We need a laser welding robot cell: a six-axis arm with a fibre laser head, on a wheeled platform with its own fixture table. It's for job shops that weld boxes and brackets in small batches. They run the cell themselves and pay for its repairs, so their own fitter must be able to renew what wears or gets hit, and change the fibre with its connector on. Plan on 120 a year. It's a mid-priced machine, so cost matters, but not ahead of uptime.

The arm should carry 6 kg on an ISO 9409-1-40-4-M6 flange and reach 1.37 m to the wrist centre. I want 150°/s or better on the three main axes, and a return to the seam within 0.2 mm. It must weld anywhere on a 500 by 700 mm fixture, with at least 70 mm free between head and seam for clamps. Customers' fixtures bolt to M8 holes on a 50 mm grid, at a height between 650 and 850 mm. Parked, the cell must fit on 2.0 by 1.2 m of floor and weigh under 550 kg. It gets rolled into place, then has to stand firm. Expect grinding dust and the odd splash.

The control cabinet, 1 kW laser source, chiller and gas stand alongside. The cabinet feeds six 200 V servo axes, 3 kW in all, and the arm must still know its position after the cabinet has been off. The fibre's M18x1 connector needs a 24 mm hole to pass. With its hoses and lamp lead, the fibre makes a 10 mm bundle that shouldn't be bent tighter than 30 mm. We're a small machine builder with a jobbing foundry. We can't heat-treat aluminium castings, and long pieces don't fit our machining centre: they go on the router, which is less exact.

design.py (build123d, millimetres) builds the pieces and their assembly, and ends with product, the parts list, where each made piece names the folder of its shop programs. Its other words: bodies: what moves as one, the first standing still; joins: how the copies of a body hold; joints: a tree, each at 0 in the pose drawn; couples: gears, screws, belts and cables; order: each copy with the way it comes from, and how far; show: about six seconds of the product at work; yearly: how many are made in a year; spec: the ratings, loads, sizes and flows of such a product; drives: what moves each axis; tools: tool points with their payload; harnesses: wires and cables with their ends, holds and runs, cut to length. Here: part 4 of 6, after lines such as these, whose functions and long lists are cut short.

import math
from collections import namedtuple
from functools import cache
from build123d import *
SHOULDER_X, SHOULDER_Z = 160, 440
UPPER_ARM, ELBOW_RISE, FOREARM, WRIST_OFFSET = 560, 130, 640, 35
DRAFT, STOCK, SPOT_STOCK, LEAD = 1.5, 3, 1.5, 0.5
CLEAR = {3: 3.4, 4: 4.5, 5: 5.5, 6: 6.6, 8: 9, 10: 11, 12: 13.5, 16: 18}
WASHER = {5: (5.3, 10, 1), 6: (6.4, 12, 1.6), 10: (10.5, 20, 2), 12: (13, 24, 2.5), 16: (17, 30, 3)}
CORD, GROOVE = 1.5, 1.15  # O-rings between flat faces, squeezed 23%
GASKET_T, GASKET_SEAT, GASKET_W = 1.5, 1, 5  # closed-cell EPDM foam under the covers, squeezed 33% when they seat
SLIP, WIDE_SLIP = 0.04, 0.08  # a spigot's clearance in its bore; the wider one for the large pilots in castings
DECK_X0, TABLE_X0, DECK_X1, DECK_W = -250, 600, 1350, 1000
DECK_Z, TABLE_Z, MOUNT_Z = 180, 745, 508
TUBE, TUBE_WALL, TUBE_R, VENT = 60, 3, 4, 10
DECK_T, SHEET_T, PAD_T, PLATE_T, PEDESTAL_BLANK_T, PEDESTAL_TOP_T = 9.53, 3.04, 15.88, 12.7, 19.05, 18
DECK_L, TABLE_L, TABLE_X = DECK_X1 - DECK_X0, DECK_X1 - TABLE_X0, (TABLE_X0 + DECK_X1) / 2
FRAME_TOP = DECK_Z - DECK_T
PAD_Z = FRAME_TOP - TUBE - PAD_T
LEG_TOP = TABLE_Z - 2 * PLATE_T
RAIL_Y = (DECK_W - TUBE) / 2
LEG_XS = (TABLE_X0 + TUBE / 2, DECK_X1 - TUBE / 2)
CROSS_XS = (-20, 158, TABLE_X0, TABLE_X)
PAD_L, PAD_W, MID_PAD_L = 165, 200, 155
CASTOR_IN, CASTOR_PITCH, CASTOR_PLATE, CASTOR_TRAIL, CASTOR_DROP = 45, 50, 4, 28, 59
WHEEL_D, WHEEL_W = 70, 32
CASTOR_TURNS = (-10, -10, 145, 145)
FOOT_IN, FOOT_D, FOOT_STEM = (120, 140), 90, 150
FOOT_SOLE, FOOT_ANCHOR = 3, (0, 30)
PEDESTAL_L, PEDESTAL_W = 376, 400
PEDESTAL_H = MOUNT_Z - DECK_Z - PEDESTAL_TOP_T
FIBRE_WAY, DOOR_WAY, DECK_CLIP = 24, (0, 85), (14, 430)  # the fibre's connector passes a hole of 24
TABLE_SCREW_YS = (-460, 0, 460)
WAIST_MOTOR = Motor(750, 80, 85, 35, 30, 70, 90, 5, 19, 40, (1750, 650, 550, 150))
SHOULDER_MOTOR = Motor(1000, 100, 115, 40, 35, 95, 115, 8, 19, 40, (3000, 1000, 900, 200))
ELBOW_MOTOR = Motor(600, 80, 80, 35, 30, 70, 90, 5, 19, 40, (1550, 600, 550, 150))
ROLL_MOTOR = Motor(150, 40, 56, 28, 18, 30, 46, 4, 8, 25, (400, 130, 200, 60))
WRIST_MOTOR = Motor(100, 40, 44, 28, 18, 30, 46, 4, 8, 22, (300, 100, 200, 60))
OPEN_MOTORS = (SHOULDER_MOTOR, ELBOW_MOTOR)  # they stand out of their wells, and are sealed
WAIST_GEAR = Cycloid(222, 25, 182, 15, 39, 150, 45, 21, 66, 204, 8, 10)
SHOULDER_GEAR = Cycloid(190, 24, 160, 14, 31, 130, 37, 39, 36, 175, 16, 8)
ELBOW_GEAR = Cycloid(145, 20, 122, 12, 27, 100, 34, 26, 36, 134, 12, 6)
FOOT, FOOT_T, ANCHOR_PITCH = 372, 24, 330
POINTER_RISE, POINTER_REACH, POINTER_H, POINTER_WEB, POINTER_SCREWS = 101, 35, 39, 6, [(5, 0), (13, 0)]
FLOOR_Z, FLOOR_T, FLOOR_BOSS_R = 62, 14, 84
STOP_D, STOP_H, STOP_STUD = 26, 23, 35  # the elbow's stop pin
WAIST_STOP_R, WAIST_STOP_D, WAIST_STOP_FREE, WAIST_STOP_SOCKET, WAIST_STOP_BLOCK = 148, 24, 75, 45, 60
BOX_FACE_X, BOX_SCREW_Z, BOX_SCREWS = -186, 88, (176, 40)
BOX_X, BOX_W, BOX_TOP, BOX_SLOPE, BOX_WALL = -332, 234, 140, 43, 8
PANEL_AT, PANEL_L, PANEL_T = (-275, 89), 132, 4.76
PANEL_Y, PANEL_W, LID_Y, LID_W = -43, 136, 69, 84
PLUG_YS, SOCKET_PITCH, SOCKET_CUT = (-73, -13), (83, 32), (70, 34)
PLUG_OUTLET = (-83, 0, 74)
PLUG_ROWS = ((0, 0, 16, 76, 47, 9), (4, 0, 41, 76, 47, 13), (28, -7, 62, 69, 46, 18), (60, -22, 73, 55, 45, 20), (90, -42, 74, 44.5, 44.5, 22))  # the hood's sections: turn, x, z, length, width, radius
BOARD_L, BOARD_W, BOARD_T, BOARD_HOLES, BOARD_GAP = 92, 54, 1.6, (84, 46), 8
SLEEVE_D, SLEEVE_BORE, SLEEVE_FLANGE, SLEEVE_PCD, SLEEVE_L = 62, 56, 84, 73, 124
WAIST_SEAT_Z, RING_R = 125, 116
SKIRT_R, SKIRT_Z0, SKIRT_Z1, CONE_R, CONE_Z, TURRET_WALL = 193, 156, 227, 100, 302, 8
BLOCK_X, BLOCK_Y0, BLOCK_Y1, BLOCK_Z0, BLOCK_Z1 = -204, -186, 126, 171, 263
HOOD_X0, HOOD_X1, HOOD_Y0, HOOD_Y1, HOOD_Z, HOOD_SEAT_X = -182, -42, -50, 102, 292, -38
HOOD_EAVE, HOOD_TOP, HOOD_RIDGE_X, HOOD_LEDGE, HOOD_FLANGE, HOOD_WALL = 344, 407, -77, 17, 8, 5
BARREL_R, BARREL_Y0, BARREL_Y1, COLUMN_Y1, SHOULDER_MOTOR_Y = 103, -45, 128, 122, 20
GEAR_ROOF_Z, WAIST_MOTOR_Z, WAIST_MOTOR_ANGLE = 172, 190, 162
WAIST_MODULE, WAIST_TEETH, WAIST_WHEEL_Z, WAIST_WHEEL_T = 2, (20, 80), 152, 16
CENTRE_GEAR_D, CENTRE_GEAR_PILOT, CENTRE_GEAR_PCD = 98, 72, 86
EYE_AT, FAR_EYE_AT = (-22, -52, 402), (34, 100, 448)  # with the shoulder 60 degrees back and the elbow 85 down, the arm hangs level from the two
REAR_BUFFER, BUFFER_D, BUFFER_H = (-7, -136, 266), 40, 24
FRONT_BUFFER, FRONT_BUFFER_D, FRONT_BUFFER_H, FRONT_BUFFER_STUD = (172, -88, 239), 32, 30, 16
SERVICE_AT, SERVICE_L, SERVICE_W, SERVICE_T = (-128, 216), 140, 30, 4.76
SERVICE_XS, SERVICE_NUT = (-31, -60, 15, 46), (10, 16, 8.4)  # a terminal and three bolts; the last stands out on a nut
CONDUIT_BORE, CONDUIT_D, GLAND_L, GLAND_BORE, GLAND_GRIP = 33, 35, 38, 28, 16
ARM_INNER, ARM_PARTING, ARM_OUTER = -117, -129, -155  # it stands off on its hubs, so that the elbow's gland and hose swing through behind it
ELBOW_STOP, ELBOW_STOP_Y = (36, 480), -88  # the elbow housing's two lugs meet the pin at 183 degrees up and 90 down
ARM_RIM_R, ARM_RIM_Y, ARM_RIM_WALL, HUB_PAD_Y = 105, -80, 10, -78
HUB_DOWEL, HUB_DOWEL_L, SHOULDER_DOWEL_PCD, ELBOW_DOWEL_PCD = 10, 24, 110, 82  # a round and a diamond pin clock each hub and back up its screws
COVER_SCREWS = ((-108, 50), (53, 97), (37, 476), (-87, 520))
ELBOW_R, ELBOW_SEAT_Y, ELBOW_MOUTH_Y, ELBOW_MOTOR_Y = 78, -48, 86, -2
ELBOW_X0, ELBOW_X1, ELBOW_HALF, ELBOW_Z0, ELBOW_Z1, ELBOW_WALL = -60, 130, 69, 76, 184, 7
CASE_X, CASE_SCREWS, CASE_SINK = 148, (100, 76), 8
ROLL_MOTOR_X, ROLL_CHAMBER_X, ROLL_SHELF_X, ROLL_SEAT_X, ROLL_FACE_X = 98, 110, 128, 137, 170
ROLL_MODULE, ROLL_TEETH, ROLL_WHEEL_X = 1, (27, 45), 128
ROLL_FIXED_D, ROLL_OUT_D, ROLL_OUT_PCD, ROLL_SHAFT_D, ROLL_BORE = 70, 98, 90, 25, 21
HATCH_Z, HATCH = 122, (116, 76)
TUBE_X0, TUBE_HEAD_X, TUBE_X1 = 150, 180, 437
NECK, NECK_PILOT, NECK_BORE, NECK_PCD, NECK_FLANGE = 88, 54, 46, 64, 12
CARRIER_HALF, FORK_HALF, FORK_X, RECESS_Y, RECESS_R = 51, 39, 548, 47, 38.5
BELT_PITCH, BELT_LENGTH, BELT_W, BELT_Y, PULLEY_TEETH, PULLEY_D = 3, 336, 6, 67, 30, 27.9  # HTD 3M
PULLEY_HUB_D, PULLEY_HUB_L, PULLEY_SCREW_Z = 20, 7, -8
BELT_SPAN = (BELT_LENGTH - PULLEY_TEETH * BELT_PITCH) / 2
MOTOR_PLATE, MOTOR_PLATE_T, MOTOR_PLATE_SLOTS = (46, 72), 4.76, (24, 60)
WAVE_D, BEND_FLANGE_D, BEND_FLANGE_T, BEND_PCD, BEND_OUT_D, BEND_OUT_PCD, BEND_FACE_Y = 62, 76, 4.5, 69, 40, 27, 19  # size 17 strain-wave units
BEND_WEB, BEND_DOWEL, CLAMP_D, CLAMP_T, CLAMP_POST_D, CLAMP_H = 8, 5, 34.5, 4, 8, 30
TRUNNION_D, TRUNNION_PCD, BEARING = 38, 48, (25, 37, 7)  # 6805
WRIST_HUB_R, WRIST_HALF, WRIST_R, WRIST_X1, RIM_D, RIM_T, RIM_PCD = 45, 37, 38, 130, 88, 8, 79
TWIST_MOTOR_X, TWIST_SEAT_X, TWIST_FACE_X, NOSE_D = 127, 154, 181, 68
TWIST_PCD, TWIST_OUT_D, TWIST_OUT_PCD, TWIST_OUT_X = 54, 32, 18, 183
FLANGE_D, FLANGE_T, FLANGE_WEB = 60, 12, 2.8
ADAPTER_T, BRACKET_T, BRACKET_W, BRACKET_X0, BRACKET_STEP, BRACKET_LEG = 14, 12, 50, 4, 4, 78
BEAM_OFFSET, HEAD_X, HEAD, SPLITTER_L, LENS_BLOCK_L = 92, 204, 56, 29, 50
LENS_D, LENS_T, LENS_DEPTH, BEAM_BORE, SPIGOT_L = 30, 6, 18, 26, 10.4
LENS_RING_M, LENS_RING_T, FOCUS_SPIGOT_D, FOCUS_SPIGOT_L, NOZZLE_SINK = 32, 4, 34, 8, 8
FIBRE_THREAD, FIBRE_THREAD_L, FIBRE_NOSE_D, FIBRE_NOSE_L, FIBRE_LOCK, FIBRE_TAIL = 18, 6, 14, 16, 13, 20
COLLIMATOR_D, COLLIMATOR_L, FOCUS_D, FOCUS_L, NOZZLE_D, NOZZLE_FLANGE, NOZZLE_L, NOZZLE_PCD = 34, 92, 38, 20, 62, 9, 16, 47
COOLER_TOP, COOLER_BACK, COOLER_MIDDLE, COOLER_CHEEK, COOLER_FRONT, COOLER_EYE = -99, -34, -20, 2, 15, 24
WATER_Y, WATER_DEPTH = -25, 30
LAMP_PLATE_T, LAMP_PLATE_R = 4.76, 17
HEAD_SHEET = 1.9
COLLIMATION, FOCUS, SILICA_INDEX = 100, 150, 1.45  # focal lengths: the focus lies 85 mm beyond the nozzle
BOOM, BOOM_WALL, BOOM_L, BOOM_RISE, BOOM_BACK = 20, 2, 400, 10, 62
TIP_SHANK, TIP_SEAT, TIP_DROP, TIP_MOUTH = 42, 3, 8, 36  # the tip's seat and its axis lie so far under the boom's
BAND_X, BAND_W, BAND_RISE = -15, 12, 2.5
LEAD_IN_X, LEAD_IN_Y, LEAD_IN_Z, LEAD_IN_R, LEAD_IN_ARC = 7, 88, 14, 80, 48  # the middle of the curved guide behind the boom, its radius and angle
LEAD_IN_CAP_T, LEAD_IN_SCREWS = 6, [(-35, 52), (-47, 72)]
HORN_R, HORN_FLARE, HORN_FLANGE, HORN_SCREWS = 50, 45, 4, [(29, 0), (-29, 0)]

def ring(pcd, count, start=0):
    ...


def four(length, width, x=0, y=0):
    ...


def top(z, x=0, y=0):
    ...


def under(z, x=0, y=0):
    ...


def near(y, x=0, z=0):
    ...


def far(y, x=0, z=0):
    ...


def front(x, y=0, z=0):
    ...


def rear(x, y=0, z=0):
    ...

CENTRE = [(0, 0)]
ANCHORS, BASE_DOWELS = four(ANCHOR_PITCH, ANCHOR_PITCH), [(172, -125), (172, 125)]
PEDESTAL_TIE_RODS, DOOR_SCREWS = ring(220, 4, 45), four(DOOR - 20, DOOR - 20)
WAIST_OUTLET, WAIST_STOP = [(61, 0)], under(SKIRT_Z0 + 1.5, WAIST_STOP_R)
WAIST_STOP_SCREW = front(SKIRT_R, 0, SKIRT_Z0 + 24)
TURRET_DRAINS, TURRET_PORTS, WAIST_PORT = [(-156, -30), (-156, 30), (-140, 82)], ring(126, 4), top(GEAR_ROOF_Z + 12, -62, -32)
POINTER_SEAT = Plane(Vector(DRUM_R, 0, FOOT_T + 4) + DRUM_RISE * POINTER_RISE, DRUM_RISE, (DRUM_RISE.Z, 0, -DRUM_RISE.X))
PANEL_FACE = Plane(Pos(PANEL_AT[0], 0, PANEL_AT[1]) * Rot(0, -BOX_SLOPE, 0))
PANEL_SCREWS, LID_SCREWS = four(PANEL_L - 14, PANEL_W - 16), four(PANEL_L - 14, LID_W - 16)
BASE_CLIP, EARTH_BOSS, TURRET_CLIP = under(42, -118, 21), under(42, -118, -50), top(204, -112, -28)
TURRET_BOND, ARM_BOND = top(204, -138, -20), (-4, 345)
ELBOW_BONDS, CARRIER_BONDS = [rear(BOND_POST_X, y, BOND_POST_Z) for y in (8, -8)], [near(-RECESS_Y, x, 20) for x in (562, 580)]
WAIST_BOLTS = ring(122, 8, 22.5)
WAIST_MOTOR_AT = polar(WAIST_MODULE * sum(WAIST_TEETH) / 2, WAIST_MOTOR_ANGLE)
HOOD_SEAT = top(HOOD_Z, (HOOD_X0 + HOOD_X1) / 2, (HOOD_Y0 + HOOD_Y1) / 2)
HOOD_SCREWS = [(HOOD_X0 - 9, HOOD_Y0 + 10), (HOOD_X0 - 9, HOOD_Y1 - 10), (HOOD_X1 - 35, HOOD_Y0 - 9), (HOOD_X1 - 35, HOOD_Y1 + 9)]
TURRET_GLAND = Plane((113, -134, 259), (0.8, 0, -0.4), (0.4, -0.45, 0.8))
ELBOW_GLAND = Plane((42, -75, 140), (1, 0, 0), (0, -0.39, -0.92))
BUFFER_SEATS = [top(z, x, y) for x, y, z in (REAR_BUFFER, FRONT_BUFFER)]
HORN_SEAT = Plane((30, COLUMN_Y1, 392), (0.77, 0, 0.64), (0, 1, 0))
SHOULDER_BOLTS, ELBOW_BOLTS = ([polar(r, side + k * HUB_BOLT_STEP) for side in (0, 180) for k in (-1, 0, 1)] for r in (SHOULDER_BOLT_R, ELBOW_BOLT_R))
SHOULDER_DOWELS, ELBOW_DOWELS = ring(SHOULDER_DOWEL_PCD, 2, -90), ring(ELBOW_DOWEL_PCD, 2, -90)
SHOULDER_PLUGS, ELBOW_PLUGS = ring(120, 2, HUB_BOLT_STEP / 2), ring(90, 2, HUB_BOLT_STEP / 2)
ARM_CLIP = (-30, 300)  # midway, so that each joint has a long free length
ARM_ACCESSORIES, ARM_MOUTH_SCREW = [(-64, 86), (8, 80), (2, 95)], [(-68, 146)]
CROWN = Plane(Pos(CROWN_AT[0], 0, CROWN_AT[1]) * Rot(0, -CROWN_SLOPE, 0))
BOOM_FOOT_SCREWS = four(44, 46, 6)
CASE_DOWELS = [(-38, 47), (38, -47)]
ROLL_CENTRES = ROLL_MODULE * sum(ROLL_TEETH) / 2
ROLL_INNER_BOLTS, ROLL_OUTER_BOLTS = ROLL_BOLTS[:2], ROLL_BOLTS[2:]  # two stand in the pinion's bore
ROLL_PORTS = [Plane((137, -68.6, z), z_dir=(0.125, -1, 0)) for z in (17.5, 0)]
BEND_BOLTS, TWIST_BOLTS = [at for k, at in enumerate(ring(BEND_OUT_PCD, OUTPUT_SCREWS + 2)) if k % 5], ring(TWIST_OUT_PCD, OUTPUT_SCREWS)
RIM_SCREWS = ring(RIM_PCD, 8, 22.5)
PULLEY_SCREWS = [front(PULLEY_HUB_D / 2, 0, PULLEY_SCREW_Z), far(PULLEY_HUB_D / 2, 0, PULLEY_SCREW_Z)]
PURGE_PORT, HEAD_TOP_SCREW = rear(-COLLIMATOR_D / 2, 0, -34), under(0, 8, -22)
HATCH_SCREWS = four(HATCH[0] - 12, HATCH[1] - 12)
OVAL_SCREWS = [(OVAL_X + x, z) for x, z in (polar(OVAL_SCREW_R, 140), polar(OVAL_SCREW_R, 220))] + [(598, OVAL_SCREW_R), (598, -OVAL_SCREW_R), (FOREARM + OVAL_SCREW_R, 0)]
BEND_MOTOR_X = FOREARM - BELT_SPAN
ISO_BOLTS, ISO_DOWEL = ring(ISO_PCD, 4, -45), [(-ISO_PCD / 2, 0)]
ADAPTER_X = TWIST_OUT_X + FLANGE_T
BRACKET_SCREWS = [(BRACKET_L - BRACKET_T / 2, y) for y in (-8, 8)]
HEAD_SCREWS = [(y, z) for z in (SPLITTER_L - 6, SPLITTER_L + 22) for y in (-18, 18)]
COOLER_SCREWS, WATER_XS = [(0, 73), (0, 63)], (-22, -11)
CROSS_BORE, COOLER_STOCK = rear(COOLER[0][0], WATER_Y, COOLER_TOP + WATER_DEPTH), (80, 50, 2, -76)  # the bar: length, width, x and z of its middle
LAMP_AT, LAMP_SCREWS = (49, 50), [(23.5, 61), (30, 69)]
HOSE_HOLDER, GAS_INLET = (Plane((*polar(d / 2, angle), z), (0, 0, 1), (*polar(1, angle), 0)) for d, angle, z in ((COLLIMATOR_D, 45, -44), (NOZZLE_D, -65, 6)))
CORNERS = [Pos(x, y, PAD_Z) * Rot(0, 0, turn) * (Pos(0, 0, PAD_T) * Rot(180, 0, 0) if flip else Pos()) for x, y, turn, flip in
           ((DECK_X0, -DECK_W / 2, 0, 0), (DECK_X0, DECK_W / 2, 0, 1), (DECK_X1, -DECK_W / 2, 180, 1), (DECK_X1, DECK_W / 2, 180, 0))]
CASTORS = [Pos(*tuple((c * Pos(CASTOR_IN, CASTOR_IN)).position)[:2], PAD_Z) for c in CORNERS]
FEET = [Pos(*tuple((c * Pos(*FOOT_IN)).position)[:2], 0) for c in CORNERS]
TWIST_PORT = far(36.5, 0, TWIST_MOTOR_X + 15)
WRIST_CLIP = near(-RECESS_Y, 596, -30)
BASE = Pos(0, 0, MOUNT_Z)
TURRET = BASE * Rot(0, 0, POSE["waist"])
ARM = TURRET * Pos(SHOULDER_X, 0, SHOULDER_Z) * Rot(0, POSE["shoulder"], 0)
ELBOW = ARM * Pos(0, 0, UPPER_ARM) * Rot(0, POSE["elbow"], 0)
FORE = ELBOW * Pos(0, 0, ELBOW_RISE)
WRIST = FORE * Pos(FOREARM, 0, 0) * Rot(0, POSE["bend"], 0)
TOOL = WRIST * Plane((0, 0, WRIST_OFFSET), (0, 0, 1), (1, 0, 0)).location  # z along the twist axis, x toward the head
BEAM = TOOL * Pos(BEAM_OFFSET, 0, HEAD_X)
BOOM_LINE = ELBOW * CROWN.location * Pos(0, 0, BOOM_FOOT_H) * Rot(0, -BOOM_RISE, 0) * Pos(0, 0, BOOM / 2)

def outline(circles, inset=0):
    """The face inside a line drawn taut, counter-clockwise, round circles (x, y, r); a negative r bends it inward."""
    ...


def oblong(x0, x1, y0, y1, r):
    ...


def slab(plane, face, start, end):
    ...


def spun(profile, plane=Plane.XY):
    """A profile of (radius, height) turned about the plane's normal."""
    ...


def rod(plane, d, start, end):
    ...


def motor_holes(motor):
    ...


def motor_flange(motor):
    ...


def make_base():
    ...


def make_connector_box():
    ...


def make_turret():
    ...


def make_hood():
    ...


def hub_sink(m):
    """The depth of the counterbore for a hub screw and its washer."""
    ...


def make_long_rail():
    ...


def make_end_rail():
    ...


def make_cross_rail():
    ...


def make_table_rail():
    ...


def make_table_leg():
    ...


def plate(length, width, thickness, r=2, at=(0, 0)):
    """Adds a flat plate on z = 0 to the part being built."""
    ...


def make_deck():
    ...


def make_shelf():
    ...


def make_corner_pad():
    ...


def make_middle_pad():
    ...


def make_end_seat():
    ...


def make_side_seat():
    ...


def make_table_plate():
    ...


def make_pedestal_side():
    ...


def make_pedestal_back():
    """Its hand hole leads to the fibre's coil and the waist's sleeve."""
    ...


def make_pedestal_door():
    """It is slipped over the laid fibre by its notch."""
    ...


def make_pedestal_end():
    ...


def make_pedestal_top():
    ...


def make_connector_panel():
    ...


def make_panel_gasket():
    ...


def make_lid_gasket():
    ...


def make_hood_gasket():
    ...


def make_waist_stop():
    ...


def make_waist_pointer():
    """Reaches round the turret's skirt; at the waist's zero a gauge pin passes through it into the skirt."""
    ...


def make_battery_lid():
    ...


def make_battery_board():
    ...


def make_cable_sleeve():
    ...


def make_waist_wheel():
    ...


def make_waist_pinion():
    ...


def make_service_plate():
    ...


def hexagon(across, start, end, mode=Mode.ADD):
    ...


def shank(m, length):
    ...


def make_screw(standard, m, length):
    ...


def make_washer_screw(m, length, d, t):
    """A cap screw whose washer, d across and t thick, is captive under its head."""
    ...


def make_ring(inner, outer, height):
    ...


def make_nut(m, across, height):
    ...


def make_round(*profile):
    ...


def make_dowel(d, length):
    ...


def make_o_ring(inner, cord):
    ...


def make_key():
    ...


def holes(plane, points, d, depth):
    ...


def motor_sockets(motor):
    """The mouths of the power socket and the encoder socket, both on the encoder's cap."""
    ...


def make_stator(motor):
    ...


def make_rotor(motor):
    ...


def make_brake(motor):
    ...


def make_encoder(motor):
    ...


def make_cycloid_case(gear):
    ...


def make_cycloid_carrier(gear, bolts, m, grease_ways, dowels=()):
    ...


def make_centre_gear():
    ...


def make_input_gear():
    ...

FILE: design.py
def make_pulley():
    r, half, hub = WRIST_MOTOR.shaft / 2, BELT_W / 2 + 0.5, PULLEY_HUB_D / 2
    end = -half - 1 - PULLEY_HUB_L
    with BuildPart() as pulley:
        add(spun([(r + LEAD, end), (hub, end), (hub, -half - 1), (16, -half - 1), (16, -half), (PULLEY_D / 2, -half), (PULLEY_D / 2, half), (16, half), (16, half + 1), (r, half + 1), (r, end + LEAD)]))
        for side in PULLEY_SCREWS:
            holes(side, CENTRE, 4, hub - r + 1)
    return pulley.part


def make_belt():
    with BuildPart() as belt:
        with BuildSketch():
            SlotCenterToCenter(BELT_SPAN, PULLEY_D + 2.4)
            SlotCenterToCenter(BELT_SPAN, PULLEY_D, mode=Mode.SUBTRACT)
        extrude(amount=BELT_W / 2, both=True)
    return belt.part


# ---- Other bought units
def make_castor_plate():
    with BuildPart() as castor:
        with BuildSketch():
            RectangleRounded(70, 70, 8)
            with Locations(four(CASTOR_PITCH, CASTOR_PITCH)):
                Circle(CLEAR[8] / 2, mode=Mode.SUBTRACT)
        extrude(amount=-CASTOR_PLATE)
        add(spun([(0, 0), (26, 0), (26, -13), (8, -13), (8, -18.2), (12, -18.2), (12, -21), (0, -21)]))
    return castor.part


def make_castor_fork():
    half = WHEEL_W / 2 + 0.5
    with BuildPart() as fork:
        with BuildSketch(Plane.XZ):
            add(outline([(-4, -36, 22), (CASTOR_TRAIL, -CASTOR_DROP, 12), (13, -16.1, 3), (-23, -16.1, 3)]))
        extrude(amount=half + 3, both=True)
        add(slab(Plane.XY, outline([(-7, 0, half + 3), (60, 0, half + 3)]), -80, 0), mode=Mode.INTERSECT)
        add(slab(Plane.XY, outline([(-7, 0, half), (60, 0, half)]), -80, -18.1), mode=Mode.SUBTRACT)
        add(rod(Plane.XY, 54, -18.1, -13.1))
        holes(top(0), CENTRE, 16.1, 20)
        add(spun([(0, -half - 7), (8, -half - 7), (8, -half), (5, -half), (5, half), (8, half), (8, half + 7), (0, half + 7)], far(0, CASTOR_TRAIL, -CASTOR_DROP)))
    return fork.part


def make_castor_wheel():
    with BuildPart() as wheel:
        Cylinder(WHEEL_D / 2, WHEEL_W)
        fillet(wheel.edges().filter_by(GeomType.CIRCLE), 6)
        Hole(5.05)
    return wheel.part


def make_lifting_eye():
    with BuildPart() as eye:
        add(spun([(0, 9), (9, 9), (12.5, 5), (12.5, 0), (5, 0), *shank(10, 17)]))
        with Locations((0, 0, 26)):
            Torus(18, 4.5, rotation=(90, 0, 0))
    return eye.part


def make_socket():
    with BuildPart() as socket:
        plate(93, 43, 4, 4)
        add(slab(Plane.XY, outline(oblong(-36.5, 36.5, -21.5, 21.5, 5)), 0, 14))
        add(slab(Plane.XY, outline(oblong(-34, 34, -16, 16, 3)), -10, 0))
        add([rod(far(0, x, 10), 5, -23, 23) for x in (-24, 24)])  # latch pins
        holes(top(4), four(*SOCKET_PITCH), CLEAR[4], 4)
    return socket.part


def make_plug():
    """A hood that turns from its oblong foot into a round nose with the cable's clamp."""
    nose, height = -PLUG_OUTLET[0], PLUG_OUTLET[2]
    with BuildPart() as plug:
        for turn, x, z, length, width, r in PLUG_ROWS:
            with BuildSketch(Plane(Pos(x, 0, z) * Rot(0, -turn, 0))):
                RectangleRounded(length, width, r)
        loft()
        add(spun([(0, 38), (21.5, 38), (21.5, 56), (23, 58), (23, nose - 9), (21.5, nose - 3), (18, nose), (0, nose)], rear(0, 0, height)))
        add(slab(Plane.XY, outline(oblong(-39.5, 39.5, -25, 25, 9)), 14, 21))  # rim
        for x, z, d, half in ((-22, 34, 8, 27), (14 - nose, height - 9, 7, 24.5)):  # latch pins, clamp screws
            add(spun([(0, -half), (d / 2 - 1, -half), (d / 2, 1 - half), (d / 2, half - 1), (d / 2 - 1, half), (0, half)], far(0, x, z)))
        add(rod(Plane((20, 0, 62), z_dir=(0.4, 0, 0.9)), 11, 0, 27))  # locking screw
        with BuildSketch(front(-2)):  # levers and latches
            Polygon((23.6, 5), (27.5, 5), (27.5, 42), (22.4, 44), (22.4, 16), (23.6, 14), align=None)
            mirror(about=Plane.YZ)
        extrude(amount=18)
        with BuildSketch(front(-30)):
            Polygon((23.6, 5), (24.4, 5), (24.4, 17), (23.2, 17), (23.2, 7.5), (22.4, 7.5), align=None)
            mirror(about=Plane.YZ)
        extrude(amount=60)
    return plug.part


def make_conduit_gland():
    with BuildPart() as gland:
        hexagon(46, 0, 10)
        add(rod(Plane.XY, 36, -11, 0))
        add(rod(Plane.XY, 44, 10, 11))
        Hole(GLAND_BORE / 2)
    return gland.part


def make_gland_cap():
    """It grips the hose at its root, and its bell mouth eases the bend."""
    r = CONDUIT_D / 2 + 0.1
    return make_round((GLAND_BORE / 2, 11), (22, 11), (22, 16), (26, 19), (26, GLAND_L - 3), (24, GLAND_L), (23, GLAND_L), (r + 3, GLAND_L - 7), (r + 1, GLAND_L - 14), (r, GLAND_GRIP + 2), (r, 13), (GLAND_BORE / 2, 13))


def clip_eye(d):
    """The middle of a P-clip's loop, whose axis is x; its screw stands at the origin."""
    return 0, d / 2 + 8, d / 2 + 2


def make_clip(d):
    _, y, z = clip_eye(d)
    with BuildPart() as clip:
        with BuildSketch(Plane.YZ):
            with Locations((y / 2 - 3, 1)):
                Rectangle(y + 6, 2)
            with Locations((y, z)):
                Circle(d / 2 + 1.9)
                Circle(d / 2, mode=Mode.SUBTRACT)
        extrude(amount=6, both=True)
        holes(top(2), CENTRE, 5.3, 2)
    return clip.part


def make_sleeve_bush():
    """It keeps the wires off the steel lip of the waist's sleeve."""
    r = SLEEVE_BORE / 2 + 0.1
    return make_round((r - 1, 3), (r + 2, 3), (r + 2, 0), (r, 0), (r, -9), (r - 1, -10), (r - 2, -10), (r - 2, 1))


def make_grommet(hole, bore_d, length):
    """Split, with a flange on z = 0, and 7% larger than its hole, which may be as cast."""
    r = 1.07 * hole / 2
    return make_round((bore_d / 2, 2), (r + 1.7, 2), (r + 1.7, 0), (r, 0), (r, 4 - length), (hole / 2 - 0.5, -length), (bore_d / 2, -length))


def make_sealed_plug(thread, d, length):
    return make_round((0, -9), (thread / 2, -9), (thread / 2, 0), (d / 2, 0), (d / 2, 14), (d / 2 - 1, 15), (d / 2 - 1, length - 12), (d / 2 - 3, length), (0, length))


def make_stop_pin():
    with BuildPart() as pin:
        add(spun([(0, STOP_H), (STOP_D / 2 - 2, STOP_H), (STOP_D / 2, STOP_H - 2), (STOP_D / 2, 0), (8, 0), *shank(16, STOP_STUD)]))
        hexagon(8, STOP_H - 8, STOP_H, Mode.SUBTRACT)
    return pin.part


def make_buffer(d, height, crown, m, stud_l):
    with BuildPart() as buffer:
        add(spun([(0, height), (d / 2 - 0.002 * d * height, height), (d / 2, 0), (m / 2, 0), *shank(m, stud_l)]))
        fillet(buffer.edges().filter_by(GeomType.CIRCLE).sort_by(Axis.Z)[-1], crown)
    return buffer.part


def make_levelling_foot():
    """An M10 floor anchor goes through its plate where the cell is set up."""
    with BuildPart() as foot:
        add(spun([(0, FOOT_SOLE), (FOOT_D / 2, FOOT_SOLE), (FOOT_D / 2, 20), (34, 27), (14, 30), (8, 38), (8, FOOT_STEM), (0, FOOT_STEM)]))
        holes(top(30), [FOOT_ANCHOR], WASHER[10][1] + 2, 14)
        holes(top(30), [FOOT_ANCHOR], CLEAR[10], 30)
    return foot.part


def make_foot_sole():
    with BuildPart() as sole:
        add(spun([(0, 0), (FOOT_D / 2 - 3, 0), (FOOT_D / 2 - 1, FOOT_SOLE), (0, FOOT_SOLE)]))
        holes(top(FOOT_SOLE), [FOOT_ANCHOR], CLEAR[10], FOOT_SOLE)
    return sole.part


def make_fibre_socket():
    """Its sleeve screws home against the collar; the fibre's end lies 10 mm inside the head."""
    nose, sleeve = (FIBRE_NOSE_D - SLIP) / 2, FIBRE_THREAD / 2
    return make_round((0, -10), (4, -10), (4, -FIBRE_NOSE_L), (nose - LEAD, -FIBRE_NOSE_L), (nose, LEAD - FIBRE_NOSE_L), (nose, -FIBRE_THREAD_L), (sleeve, -FIBRE_THREAD_L), (sleeve, 0),
                      (10, 0), (10, 14), (5, 16), (4, FIBRE_TAIL), (0, FIBRE_TAIL))


def make_lens_ring():
    with BuildPart() as retainer:
        add(make_ring(BEAM_BORE, LENS_RING_M, LENS_RING_T))
        Box(LENS_RING_M + 2, 1.5, 2, mode=Mode.SUBTRACT)
    return retainer.part


def make_terminal():
    with BuildPart() as terminal:
        add(spun([(0, 14), (7, 14), (7, 0), (5, 0), *shank(10, 16)]))
        add(slab(top(4), outline(oblong(-17, 17, -3, 2, 2)), 0, 10))
        add(rod(far(0, 0, 9), 7, -12, 17))
    return terminal.part


def make_lens(focal):
    """Plano-convex; the curved side faces the parallel beam."""
    radius = focal * (SILICA_INDEX - 1)
    crown = LENS_T + radius - math.sqrt(radius ** 2 - 12 ** 2)
    with BuildPart() as lens:
        with BuildSketch(Plane.XZ):
            with BuildLine():
                Polyline((0, crown), (0, 0), (LENS_D / 2 - 0.05, 0), (LENS_D / 2 - 0.05, LENS_T), (12, LENS_T))
                TangentArc((0, crown), (12, LENS_T), tangent=(1, 0))
            make_face()
        revolve(axis=Axis.Z)
    return lens.part


def make_gas_elbow():
    with BuildPart() as elbow:
        add(spun([(0, 11), (4.5, 11), (4.5, 0), (2.5, 0), (2.5, -4), (0, -4)]))
        add(rod(front(0, 0, 6.5), 8, 0, 14))
        holes(under(-4), CENTRE, 2.5, 11.5)
        holes(front(14, 0, 6.5), CENTRE, 2.4, 14)
    return elbow.part


def make_lamp():
    """A domed lens in two rings."""
    return make_round((0, -18), (6, -18), (6, 0), (13.5, 0), (13.5, 2.5), (12.5, 3.5), (11, 3.5), (10.5, 1.5), (8.5, 1.5), (8, 4), (6, 4), (5.5, 2.5), (4.5, 4.5), (2.5, 5.7), (0, 6))


def make_hose_holder():
    with BuildPart() as holder:
        add(spun([(0, 4), (3.5, 4), (3.5, 0), (2, 0), *shank(4, 4.5)]))
        add(rod(front(0, 0, 6), 10, -12, 12))
        holes(front(12, 0, 6), CENTRE, 4.2, 24)
    return holder.part


def make_band_clip():
    """It runs round the tip's shank and through the boom's two windows."""
    shank, edge = (0, 0, BOOM / 2), TIP_DROP - TIP_SEAT + BAND_RISE - 0.1
    loop = [shank, (BOOM / 2 - 0.1, edge, 0.1), shank, (0.1 - BOOM / 2, edge, 0.1)]
    with BuildPart() as band:
        with BuildSketch(front(BAND_X - BAND_W / 2)):
            add(outline(loop, -0.7))
            with Locations((BOOM / 2 + 1.7, 1)):  # the buckle
                Rectangle(3.4, 10)
                Rectangle(2, 8.6, mode=Mode.SUBTRACT)
            add(outline(loop), mode=Mode.SUBTRACT)
        extrude(amount=BAND_W)
    return band.part


# ---- Where the units sit
def on(frame, plane, turn=0):
    return frame * plane.location * Rot(0, 0, turn)


def point(frame, *xyz):
    return [round(v, 3) for v in (frame * Pos(*xyz)).position]


def way(frame, *xyz):
    return [round(v, 6) for v in (frame * Pos(*xyz)).position - frame.position]


PANEL, LID = (on(BASE, PANEL_FACE) * Pos(0, y) for y in (PANEL_Y, LID_Y))
BOARD = on(LID, under(SHEET_T - BOARD_GAP))
SOCKETS = [on(BASE, PANEL_FACE) * Pos(0, y, PANEL_T) for y in PLUG_YS]
WAIST_UNIT, SHOULDER_UNIT, ELBOW_UNIT = on(TURRET, under(WAIST_SEAT_Z)), on(TURRET, near(BARREL_Y0, SHOULDER_X, SHOULDER_Z)), on(ELBOW, near(ELBOW_SEAT_Y))
WAIST_WHEEL = on(TURRET, top(WAIST_WHEEL_Z), WAIST_MOTOR_ANGLE + 180 / WAIST_TEETH[1])
ROLL_UNIT, ROLL_WHEEL = on(FORE, rear(ROLL_FACE_X)), on(FORE, rear(ROLL_WHEEL_X))
BEND_UNIT, TWIST_UNIT = on(FORE, far(BEND_FACE_Y, FOREARM)), on(TOOL, under(TWIST_OUT_X))
MOTORS = {"waist": (WAIST_MOTOR, on(TURRET, under(WAIST_MOTOR_Z, *WAIST_MOTOR_AT), 180)), "shoulder": (SHOULDER_MOTOR, on(TURRET, near(SHOULDER_MOTOR_Y, SHOULDER_X, SHOULDER_Z), 180)),
          "elbow": (ELBOW_MOTOR, on(ELBOW, near(ELBOW_MOTOR_Y), 90)), "roll": (ROLL_MOTOR, on(FORE, front(ROLL_MOTOR_X, ROLL_CENTRES), 90)),
          "bend": (WRIST_MOTOR, on(FORE, far(RECESS_Y, BEND_MOTOR_X))), "twist": (WRIST_MOTOR, on(TOOL, top(TWIST_MOTOR_X)))}
M1, M2, M3, M4, M5, M6 = (place for _, place in MOTORS.values())
WAIST_ROTOR, ROLL_ROTOR, TWIST_ROTOR = M1 * Rot(0, 0, -WAIST_MOTOR_ANGLE), M4 * Rot(0, 0, -90), M6 * Rot(0, 0, 90)
WAIST_PINION, ROLL_PINION = WAIST_ROTOR * Pos(0, 0, 5), ROLL_ROTOR * Pos(0, 0, 5)
PULLEYS = [on(FORE, far(BELT_Y, BEND_MOTOR_X)), on(FORE, far(BELT_Y, FOREARM))]
TRUNNION, OVALS = on(FORE, far(-RECESS_Y, FOREARM)), [on(FORE, near(-CARRIER_HALF - GASKET_SEAT)), on(FORE, far(CARRIER_HALF + GASKET_SEAT))]
ROOT_SEATS = [on(FORE, front(TUBE_HEAD_X), turn) * Pos(ROLL_OUT_PCD / 2, 0) for turn in range(45, 360, 90)]
BEND_CLAMP = on(WRIST, near(BEND_FACE_Y - BEND_WEB))
BONDS = [on(TURRET, TURRET_BOND), on(ARM, near(ARM_OUTER, *ARM_BOND)), *(on(ELBOW, lug) for lug in ELBOW_BONDS), *(on(FORE, lug) for lug in CARRIER_BONDS), BEND_CLAMP * Pos(0, 0, CLAMP_H)]
SERVICE, HATCH_PLACE, CROWN_PLACE = on(TURRET, near(BLOCK_Y0, *SERVICE_AT)), on(ELBOW, rear(ELBOW_X0, 0, HATCH_Z)), on(ELBOW, CROWN)
GLANDS = [on(TURRET, TURRET_GLAND), on(ELBOW, ELBOW_GLAND)]
TRUNK_D, WRIST_BUNDLE_D, TWIST_BUNDLE_D, FIBRE_BUNDLE_D, LUG_T = 18, 9, 5, 10, 0.8
SHOULDER_LEADS_D, ELBOW_LEADS_D = 9, 8
TRUNK_CLIPS = [on(BASE, BASE_CLIP), on(TURRET, TURRET_CLIP, 208)]
CONDUIT_CLIP = on(ARM, near(ARM_OUTER, *ARM_CLIP), 90)
TWIST_CLIP = on(FORE, WRIST_CLIP)
PEDESTAL_BACK = far(PEDESTAL_W / 2 - PLATE_T, 0, DECK_Z + PEDESTAL_H / 2).location
DOOR_PLACE = PEDESTAL_BACK * Pos(0, 0, PLATE_T)
FIBRE_CLIP, DOOR_GROMMET = top(DECK_Z, *DECK_CLIP).location * Rot(0, 0, 90), DOOR_PLACE * Pos(*DOOR_WAY, SHEET_T)
HORNS = [on(TURRET, HORN_SEAT, turn) for turn in (0, 180)]
STOP_PIN = on(ARM, far(ELBOW_STOP_Y, *ELBOW_STOP))
POWER_PLUGS, ENCODER_PLUGS = ([on(place, motor_sockets(motor)[k]) for motor, place in zip(OPEN_MOTORS, (M2, M3))] for k in (0, 1))
BOOM_TIP = BOOM_LINE * Pos(BOOM_L - BOOM_BACK, 0, -TIP_DROP)
HEAD_END = BEAM * Pos(0, 0, SPLITTER_L + LENS_BLOCK_L)
BLOCKS, NOZZLE = [BEAM, on(HEAD_END, under(0))], HEAD_END * Pos(0, 0, FOCUS_L + NOZZLE_FLANGE)
PORT, LAMP_PLATE = on(BLOCKS[1], near(-HEAD / 2, 0, LENS_BLOCK_L / 2)), on(BEAM, far(COOLER_CHEEK))
WATER_PORTS = [on(BEAM, under(COOLER_TOP, x, WATER_Y)) for x in WATER_XS]
GAS_ELBOW, HOLDER = on(NOZZLE, GAS_INLET, -150), on(BEAM, HOSE_HOLDER, 25)
FORKS = [castor * Rot(0, 0, turn) for castor, turn in zip(CASTORS, CASTOR_TURNS)]
WHEELS = [on(fork, far(0, CASTOR_TRAIL, -CASTOR_DROP)) for fork in FORKS]
HUBS = [on(ARM, near(HUB_PAD_Y - 4 - GROOVE, 0, z)) for z in (0, UPPER_ARM)]
HUB_PINS = [[hub * Pos(*at, -HUB_DOWEL_L / 2 - GROOVE) * Rot(0, 0, 90) for hub, at in zip(HUBS, side)] for side in zip(SHOULDER_DOWELS, ELBOW_DOWELS)]
CASE_PINS = [on(FORE, front(ELBOW_X1 - 8, x, y), math.degrees(math.atan2(y, x))) for x, y in CASE_DOWELS]
RAIL_Z, TABLE_RAIL_Z = FRAME_TOP - TUBE / 2, LEG_TOP - TUBE / 2


def pattern(frames, points=CENTRE, z=0):
    return [frame * Pos(x, y, z) for frame in (frames if isinstance(frames, list) else [frames]) for x, y in points]


# What each set of screws holds: kind and size, the body that carries it, and its places.
# Screws and bolts are class 10.9 and go in with thread locker; the set screws that close grease ways, water ways and driver holes are plugs set with thread sealant
SCREWS = {
    "castors": ("Bolt M8x12", "stand", pattern([on(c, under(-CASTOR_PLATE)) for c in CASTORS], four(CASTOR_PITCH, CASTOR_PITCH))),
    "table": ("Countersunk M8x25", "stand", pattern(Pos(), [(x, y) for x in LEG_XS for y in TABLE_SCREW_YS], TABLE_Z)),
    "door": ("Screw M5x12", "stand", pattern(DOOR_PLACE, DOOR_SCREWS, SHEET_T)),
    "anchors": ("Bolt M16x45", "stand", pattern(BASE, ANCHORS, FOOT_T + 2)),
    "box": ("Screw M6x20", "stand", pattern(on(BASE, rear(BOX_FACE_X, 0, BOX_SCREW_Z)), four(*BOX_SCREWS), BOX_WALL)),
    "pointer": ("Screw M4x12", "stand", pattern(on(BASE, POINTER_SEAT), POINTER_SCREWS, POINTER_WEB)),
    "panel": ("Screw M4x10", "stand", pattern(PANEL, PANEL_SCREWS, PANEL_T)),
    "lid": ("Screw M4x8", "stand", pattern(LID, LID_SCREWS, SHEET_T)),
    "sockets": ("Screw M4x8", "stand", pattern(SOCKETS, four(*SOCKET_PITCH), 4)),
    "board": ("Screw M3x8", "stand", pattern(BOARD, four(*BOARD_HOLES), BOARD_T)),
    "waist carrier": ("Screw M10x40", "stand", pattern(on(BASE, under(FLOOR_Z)), WAIST_BOLTS)),
    "sleeve": ("Screw M4x12", "stand", pattern(on(BASE, under(FLOOR_Z)), ring(SLEEVE_PCD, 4, 45), 4)),

    "waist outlet": ("Set screw M6x6", "stand", pattern(on(BASE, under(FLOOR_Z)), WAIST_OUTLET)),
    "base clip": ("Screw M5x10", "stand", pattern(TRUNK_CLIPS[0], z=2)),
    "waist wheel": ("Screw M5x20", "waist input", pattern(WAIST_WHEEL, ring(CENTRE_GEAR_PCD, 6), 10)),
    "waist case": ("Screw M10x40", "turret", pattern(WAIST_UNIT, ring(WAIST_GEAR.pcd, WAIST_GEAR.count), WAIST_GEAR.flange)),
    "waist motor": ("Screw M5x20", "turret", pattern(on(M1, under(0)), motor_holes(WAIST_MOTOR), motor_flange(WAIST_MOTOR))),
    "waist pinion": ("Set screw M5x5", "waist rotor", [on(WAIST_PINION, rear(-WAIST_MOTOR.shaft / 2 - 5, 0, 8))]),
    "waist stop": ("Set screw M8x16", "turret", [on(TURRET, WAIST_STOP_SCREW.offset(WAIST_STOP_R + (WAIST_STOP_D - SLIP) / 2 + 16 - SKIRT_R))]),
    "waist plug": ("Set screw M6x6", "turret", [on(TURRET, WAIST_PORT)]),
    "turret clip": ("Screw M5x10", "turret", pattern(TRUNK_CLIPS[1], z=2)),
    "hood": ("Screw M5x16", "turret", pattern(TURRET, HOOD_SCREWS, HOOD_Z + HOOD_FLANGE)),
    "service plate": ("Bolt M10x16", "turret", pattern(SERVICE, [(x, 0) for x in SERVICE_XS[1:3]], SERVICE_T)),
    "service post": ("Bolt M10x25", "turret", [SERVICE * Pos(SERVICE_XS[3], 0, SERVICE_T + SERVICE_NUT[2])]),
    "accessory": ("Bolt M6x8", "turret", pattern(SERVICE, [(50, 26), (66, 26)], 1)),
    "shoulder case": ("Screw M8x40", "turret", pattern(SHOULDER_UNIT, ring(SHOULDER_GEAR.pcd, SHOULDER_GEAR.count), SHOULDER_GEAR.flange)),
    "shoulder motor": ("Screw M8x25", "turret", pattern(on(M2, under(0)), motor_holes(SHOULDER_MOTOR), motor_flange(SHOULDER_MOTOR))),
    "turret plugs": ("Set screw M6x6", "turret", pattern(on(TURRET, far(SHOULDER_MOTOR_Y + STOCK, SHOULDER_X, SHOULDER_Z)), TURRET_PORTS)),
    "shoulder input": ("Set screw M5x5", "shoulder rotor", [on(M2, rear(-SHOULDER_MOTOR.shaft / 2 - 5, 0, 13))]),
    "shoulder hub": ("Screw M12x80", "upper arm", pattern(on(ARM, near(ARM_OUTER)), SHOULDER_BOLTS, WASHER[12][2] - hub_sink(12))),
    "elbow hub": ("Screw M10x80", "upper arm", pattern(on(ARM, near(ARM_OUTER, 0, UPPER_ARM)), ELBOW_BOLTS, WASHER[10][2] - hub_sink(10))),
    "grease plugs": ("Set screw M6x6", "upper arm", pattern(on(ARM, near(ARM_OUTER)), SHOULDER_PLUGS + [(x, z + UPPER_ARM) for x, z in ELBOW_PLUGS])),
    "conduit clip": ("Screw M5x10", "upper arm", pattern(CONDUIT_CLIP, z=2)),
    "arm cover": ("Cover screw M5x16", "upper arm", pattern(on(ARM, near(ARM_OUTER)), COVER_SCREWS, 5)),
    "arm mouth": ("Screw M4x8", "upper arm", pattern(on(ARM, near(ARM_OUTER)), ARM_MOUTH_SCREW)),
    "elbow case": ("Screw M6x35", "elbow", pattern(ELBOW_UNIT, ring(ELBOW_GEAR.pcd, ELBOW_GEAR.count), ELBOW_GEAR.flange)),
    "elbow motor": ("Screw M5x20", "elbow", pattern(on(M3, under(0)), motor_holes(ELBOW_MOTOR), motor_flange(ELBOW_MOTOR))),
    "elbow input": ("Set screw M5x5", "elbow rotor", [on(M3, rear(-ELBOW_MOTOR.shaft / 2 - 5, 0, 13))]),
    "roll case": ("Washer screw M6x25", "elbow", pattern(on(FORE, front(CASE_X - CASE_SINK)), four(*CASE_SCREWS), WASHER[6][2])),
    "roll spline": ("Washer screw M5x50", "elbow", pattern(on(FORE, rear(ROLL_MOTOR_X)), ROLL_OUTER_BOLTS, WASHER[5][2])),
    "roll shelf": ("Washer screw M5x20", "elbow", pattern(on(FORE, rear(ROLL_SHELF_X)), ROLL_INNER_BOLTS, WASHER[5][2])),
    "roll motor": ("Screw M4x12", "elbow", pattern(on(M4, under(0), 90), motor_holes(ROLL_MOTOR), 5)),
    "roll pinion": ("Set screw M4x6", "roll rotor", [on(ROLL_PINION, front(9.5, 0, 4))]),
    "roll wheel": ("Set screw M4x6", "roll input", [on(ROLL_WHEEL, front(18, 0, 4.5))]),
    "hatch": ("Cover screw M4x10", "elbow", pattern(HATCH_PLACE, HATCH_SCREWS, PANEL_T)),
    "boom": ("Screw M5x12", "elbow", pattern(CROWN_PLACE, BOOM_FOOT_SCREWS, SERVICE_T)),
    "roll plugs": ("Set screw M5x5", "elbow", [on(FORE, port) for port in ROLL_PORTS]),
    "fibre clip": ("Screw M5x10", "stand", pattern(FIBRE_CLIP, z=2)),
    "horn": ("Screw M5x12", "turret", pattern(HORNS[0], HORN_SCREWS, HORN_FLANGE)),
    "guide": ("Screw M4x20", "elbow", pattern(CROWN_PLACE, LEAD_IN_SCREWS, LEAD_IN_Z + LEAD_IN_CAP_T)),
    "forearm": ("Screw M5x25", "forearm", pattern(ROOT_SEATS, z=SHEET_T)),
    "neck": ("Washer screw M5x25", "forearm", pattern(on(FORE, front(TUBE_X1)), ring(NECK_PCD, 4, 45), NECK_FLANGE + WASHER[5][2])),
    "fork plugs": ("Set screw M12x12", "forearm", pattern(on(FORE, front(FORK_X)), ring(NECK_PCD, 4, 45))),
    "bend spline": ("Screw M3x12", "forearm", pattern(on(FORE, far(RECESS_Y, FOREARM)), ring(BEND_PCD, 8, 22.5), BEND_FLANGE_T)),
    "trunnion": ("Screw M4x12", "forearm", pattern(on(TRUNNION, under(-4)), ring(TRUNNION_PCD, 4, 45))),
    "bend motor": ("Screw M4x10", "forearm", pattern(on(M5, under(0), 90), motor_holes(WRIST_MOTOR), 5)),
    "motor plate": ("Screw M4x12", "forearm", pattern(M5, four(*MOTOR_PLATE_SLOTS), MOTOR_PLATE_T)),
    "motor pulley": ("Set screw M4x6", "bend rotor", [on(PULLEYS[0], side.offset(-flat)) for side, flat in zip(PULLEY_SCREWS, (0.5, 0.01))]),
    "bend pulley": ("Set screw M4x6", "bend input", [on(PULLEYS[1], side.offset(-flat)) for side, flat in zip(PULLEY_SCREWS, (0.5, 0.01))]),
    "twist clip": ("Screw M5x10", "forearm", pattern(TWIST_CLIP, z=2)),
    "near oval": ("Cover screw M4x10", "forearm", pattern(OVALS[0], OVAL_SCREWS, 3)),
    "far oval": ("Cover screw M4x10", "forearm", pattern(OVALS[1], OVAL_SCREWS, 3)),
    "bend output": ("Screw M4x20", "wrist", pattern(BEND_CLAMP, BEND_BOLTS, CLAMP_T)),
    "twist motor": ("Screw M4x12", "wrist", pattern(on(M6, under(0), 90), motor_holes(WRIST_MOTOR), 5)),
    "twist generator": ("Set screw M4x6", "twist rotor", [on(TWIST_ROTOR, front(9.5, 0, 15))]),
    "twist plug": ("Set screw M5x5", "wrist", [on(TOOL, TWIST_PORT)]),
    "twist spline": ("Screw M3x30", "wrist", pattern(TOOL, ring(TWIST_PCD, 8, 22.5), TWIST_FACE_X - 3.5)),
    "twist housing": ("Screw M3x16", "wrist", pattern(TOOL, RIM_SCREWS, WRIST_X1 + RIM_T)),
    "flange": ("Screw M3x10", "tool", pattern(TOOL, TWIST_BOLTS, TWIST_OUT_X + FLANGE_WEB)),
    "adapter": ("Screw M6x16", "tool", pattern(TOOL, ISO_BOLTS[2:], ADAPTER_X + 7)),
    "bracket": ("Screw M6x25", "tool", pattern(TOOL, ISO_BOLTS[:2], ADAPTER_X + BRACKET_STEP + BRACKET_T)),
    "leg": ("Screw M5x16", "tool", pattern(on(TOOL, under(ADAPTER_X + BRACKET_STEP)), BRACKET_SCREWS, -4.5)),
    "head": ("Screw M5x16", "tool", pattern(on(BEAM, rear(-HEAD / 2), 180), HEAD_SCREWS, BRACKET_T - 4.5)),
    "tubes": ("Set screw M4x6", "tool", [on(block, side((d - SLIP) / 2 + 6, 0, 5)) for block, d in zip(BLOCKS, (LENS_D, FOCUS_SPIGOT_D)) for side in (front, far)]),
    "fibre socket": ("Set screw M4x6", "tool", [on(BEAM, far((FIBRE_NOSE_D - SLIP) / 2 + 6, 0, FIBRE_LOCK - COLLIMATOR_L))]),
    "purge port": ("Screw M5x10", "tool", [on(BEAM, PURGE_PORT)]),
    "head top": ("Screw M4x8", "tool", [on(BEAM, HEAD_TOP_SCREW)]),
    "port cover": ("Screw M3x8", "tool", pattern(PORT, four(44, 40), HEAD_SHEET)),
    "nozzle": ("Screw M3x16", "tool", pattern(NOZZLE, ring(NOZZLE_PCD, 4, 45), NOZZLE_L - NOZZLE_SINK)),
    "cooler": ("Screw M4x25", "tool", pattern(on(BEAM, near(COOLER_BACK), 180), COOLER_SCREWS)),
    "water plug": ("Water plug M5x5", "tool", [on(BEAM, CROSS_BORE)]),
    "lamp bracket": ("Screw M3x10", "tool", pattern(LAMP_PLATE, LAMP_SCREWS, LAMP_PLATE_T)),
}
STANDARDS = {"Screw": "ISO4762", "Cover screw": "ISO4762", "Bolt": "ISO4017", "Countersunk": "ISO10642", "Set screw": "ISO4026", "Water plug": "ISO4026"}
# The screws that carry the forearm stand on washers of 300 HV and are tightened to 4.5 kN (M5) and 6.5 kN (M6), on the root washers to 8 kN: 82 MPa on the castings
WASHER_SCREWS = ((5, 20, 5), (5, 25, 6), (5, 50, 9), (6, 25, 9))  # thread, length, grams


def screws(piece):
    kind, size = piece.split(" M")
    m, length = map(int, size.split("x"))
    screw = make_screw(STANDARDS[kind], m, length) if kind in STANDARDS else make_washer_screw(m, length, *WASHER[m][1:])
    return [place * screw for name, _, places in SCREWS.values() if name == piece for place in places]


def face_rings(inner, places):
    return copies(make_o_ring(inner, CORD), pattern(places, z=-GROOVE / 2))


def copies(piece, places):
    return [place * piece for place in places]


if __name__ == "__main__":
    cross_rail = make_cross_rail()
    assembly = Compound(children=[
        *copies(make_long_rail(), [Pos(DECK_X0 + DECK_L / 2, side * RAIL_Y, RAIL_Z) * Rot(0, 0, 90 + 90 * side) for side in (-1, 1)]),  # Long rail
        *copies(make_end_rail(), [Pos(DECK_X0 + TUBE / 2, 0, RAIL_Z) * Rot(0, 0, -90), Pos(DECK_X1 - TUBE / 2, 0, RAIL_Z) * Rot(0, 0, 90)]),  # End rail
        *copies(cross_rail, [Pos(x, 0, RAIL_Z) * Rot(0, 0, 90) for x in CROSS_XS]),  # Cross rail
        *copies(cross_rail, [front(x, 0, TABLE_RAIL_Z).location for x in LEG_XS]),  # Cross rail
        *copies(make_table_rail(), [Pos(TABLE_X, side * RAIL_Y, TABLE_RAIL_Z) * Rot(0, 0, 90 + 90 * side) for side in (-1, 1)]),  # Table rail
        *copies(make_table_leg(), [Pos(x, side * RAIL_Y, (FRAME_TOP + LEG_TOP) / 2) * Rot(0, 90, 0) for x in LEG_XS for side in (-1, 1)]),  # Table leg
        Pos((DECK_X0 + TABLE_X0) / 2, 0, FRAME_TOP) * make_deck(),  # Deck-1
        Pos(TABLE_X, 0, FRAME_TOP) * make_shelf(),  # Shelf-1
        *copies(make_corner_pad(), CORNERS),  # Corner pad
        *copies(make_middle_pad(), [Pos(TABLE_X0 + MID_PAD_L / 2, side * RAIL_Y, PAD_Z) for side in (-1, 1)]),  # Middle pad
        *copies(make_end_seat(), [Pos(x, 0, LEG_TOP) for x in LEG_XS]),  # End seat
        *copies(make_side_seat(), [Pos(TABLE_X, side * RAIL_Y, LEG_TOP) for side in (-1, 1)]),  # Side seat
        Pos(TABLE_X, 0, TABLE_Z - PLATE_T) * make_table_plate(),  # Table plate-1
        far(-PEDESTAL_W / 2, 0, DECK_Z + PEDESTAL_H / 2).location * make_pedestal_side(),  # Pedestal side-1
        PEDESTAL_BACK * make_pedestal_back(),  # Pedestal back-1
        DOOR_PLACE * make_pedestal_door(),  # Pedestal door-1
        *copies(make_pedestal_end(), [Rot(0, 0, a) * front(-PEDESTAL_L / 2, 0, DECK_Z + PEDESTAL_H / 2).location for a in (0, 180)]),  # Pedestal end
        Pos(0, 0, MOUNT_Z - PEDESTAL_TOP_T) * make_pedestal_top(),  # Pedestal top-1
        *copies(make_castor_plate(), CASTORS),  # Castor plate
        *copies(make_castor_fork(), FORKS),  # Castor fork
        *copies(make_castor_wheel(), WHEELS),  # Castor wheel
        *copies(make_levelling_foot(), FEET),  # Levelling foot
        *copies(make_foot_sole(), FEET),  # Foot sole
        *copies(make_nut(16, 24, 14.8), pattern(FEET, z=PAD_Z - 14.8)),  # Lock nut
        *copies(make_ring(*WASHER[16]), pattern(BASE, ANCHORS, FOOT_T - 1)),  # Anchor washer
        on(BASE, EARTH_BOSS.offset(LUG_T)) * make_ring(5.3, 10, 0.6),  # Earth lock washer-1
        on(BASE, EARTH_BOSS.offset(LUG_T + 0.6)) * make_screw("ISO4762", 5, 10),  # Earth screw-1
        *copies(make_washer_screw(4, 8, 8, 0.5), pattern(BONDS, z=LUG_T + 0.5)),  # Bond screw
        *copies(make_dowel(10, 24), pattern(BASE, BASE_DOWELS, -12)),  # Base dowel
        BASE * make_base(),  # Base-1
        on(BASE, POINTER_SEAT) * near(DECK_T / 2).location * make_waist_pointer(),  # Waist pointer-1
        BASE * make_connector_box(),  # Connector box-1
        PANEL * make_connector_panel(),  # Connector panel-1
        PANEL * Pos(0, 0, -GASKET_SEAT) * make_panel_gasket(),  # Panel gasket-1
        LID * Pos(0, 0, -GASKET_SEAT) * make_lid_gasket(),  # Lid gasket-1
        LID * make_battery_lid(),  # Battery lid-1
        BOARD * make_battery_board(),  # Battery board-1
        *copies(make_ring(3, 4.2, BOARD_GAP), pattern(BOARD, four(*BOARD_HOLES), -BOARD_GAP)),  # Standoff
        *copies(make_socket(), SOCKETS),  # Main socket
        *copies(make_plug(), SOCKETS),  # Main plug
        BASE * Pos(0, 0, FLOOR_Z) * make_cable_sleeve(),  # Cable sleeve-1
        BASE * Pos(0, 0, FLOOR_Z + SLEEVE_L) * make_sleeve_bush(),  # Sleeve bush-1
        *copies(make_clip(TRUNK_D), TRUNK_CLIPS),  # Trunk clip
        on(BASE, under(WAIST_SEAT_Z)) * make_cycloid_carrier(WAIST_GEAR, WAIST_BOLTS, 10, WAIST_OUTLET),  # Waist reducer carrier-1
        WAIST_UNIT * make_cycloid_case(WAIST_GEAR),  # Waist reducer case-1
        WAIST_UNIT * Pos(0, 0, -5) * make_o_ring(WAIST_GEAR.pilot - 4, 2),  # Waist O ring-1
        WAIST_WHEEL * make_centre_gear(),  # Waist centre gear-1
        WAIST_WHEEL * make_waist_wheel(),  # Waist wheel-1
        WAIST_PINION * make_waist_pinion(),  # Waist pinion-1
        TURRET * Pos(0, 0, GEAR_ROOF_Z) * make_round((40, 0), (40, 8), (33, 8), (SLEEVE_D / 2 - 0.02, 3), (32, 2), (35, 6), (38, 6), (38, 0)),  # Sleeve seal-1
        TURRET * make_turret(),  # Turret-1
        TURRET * make_hood(),  # Hood-1
        on(TURRET, HOOD_SEAT.offset(-GASKET_SEAT)) * make_hood_gasket(),  # Hood gasket-1
        SERVICE * make_service_plate(),  # Service plate-1
        SERVICE * Pos(SERVICE_XS[0], 0, SERVICE_T) * make_terminal(),  # Terminal-1
        SERVICE * Pos(SERVICE_XS[3], 0, SERVICE_T) * make_nut(*SERVICE_NUT),  # Service nut-1
        *copies(make_lifting_eye(), [TURRET * Pos(at) for at in (EYE_AT, FAR_EYE_AT)]),  # Lifting eye
        STOP_PIN * make_stop_pin(),  # Stop pin-1
        on(TURRET, WAIST_STOP) * make_waist_stop(),  # Waist stop-1
        on(TURRET, BUFFER_SEATS[0]) * make_buffer(BUFFER_D, BUFFER_H, 2, 8, 10),  # Stop buffer-1
        on(TURRET, BUFFER_SEATS[1]) * make_buffer(FRONT_BUFFER_D, FRONT_BUFFER_H, 6, 12, FRONT_BUFFER_STUD),  # Front buffer-1
        M1 * make_stator(WAIST_MOTOR),  # Waist stator-1
        WAIST_ROTOR * make_rotor(WAIST_MOTOR),  # Waist rotor-1
        M1 * make_brake(WAIST_MOTOR),  # Waist brake-1
        M1 * make_encoder(WAIST_MOTOR),  # Waist encoder-1
        *copies(make_key(), (WAIST_ROTOR, M2, M3)),  # Key
        SHOULDER_UNIT * make_cycloid_case(SHOULDER_GEAR),  # Shoulder reducer case-1
        SHOULDER_UNIT * Pos(0, 0, -5) * make_o_ring(SHOULDER_GEAR.pilot - 4, 2),  # Shoulder O ring-1
        on(ARM, near(BARREL_Y0)) * make_cycloid_carrier(SHOULDER_GEAR, SHOULDER_BOLTS, 12, SHOULDER_PLUGS, SHOULDER_DOWELS),  # Shoulder reducer carrier-1
        M2 * make_input_gear(),  # Shoulder input gear-1
        M2 * make_stator(SHOULDER_MOTOR),  # Shoulder stator-1
        M2 * make_rotor(SHOULDER_MOTOR),  # Shoulder rotor-1
        M2 * make_brake(SHOULDER_MOTOR),  # Shoulder brake-1
        M2 * make_encoder(SHOULDER_MOTOR),  # Shoulder encoder-1
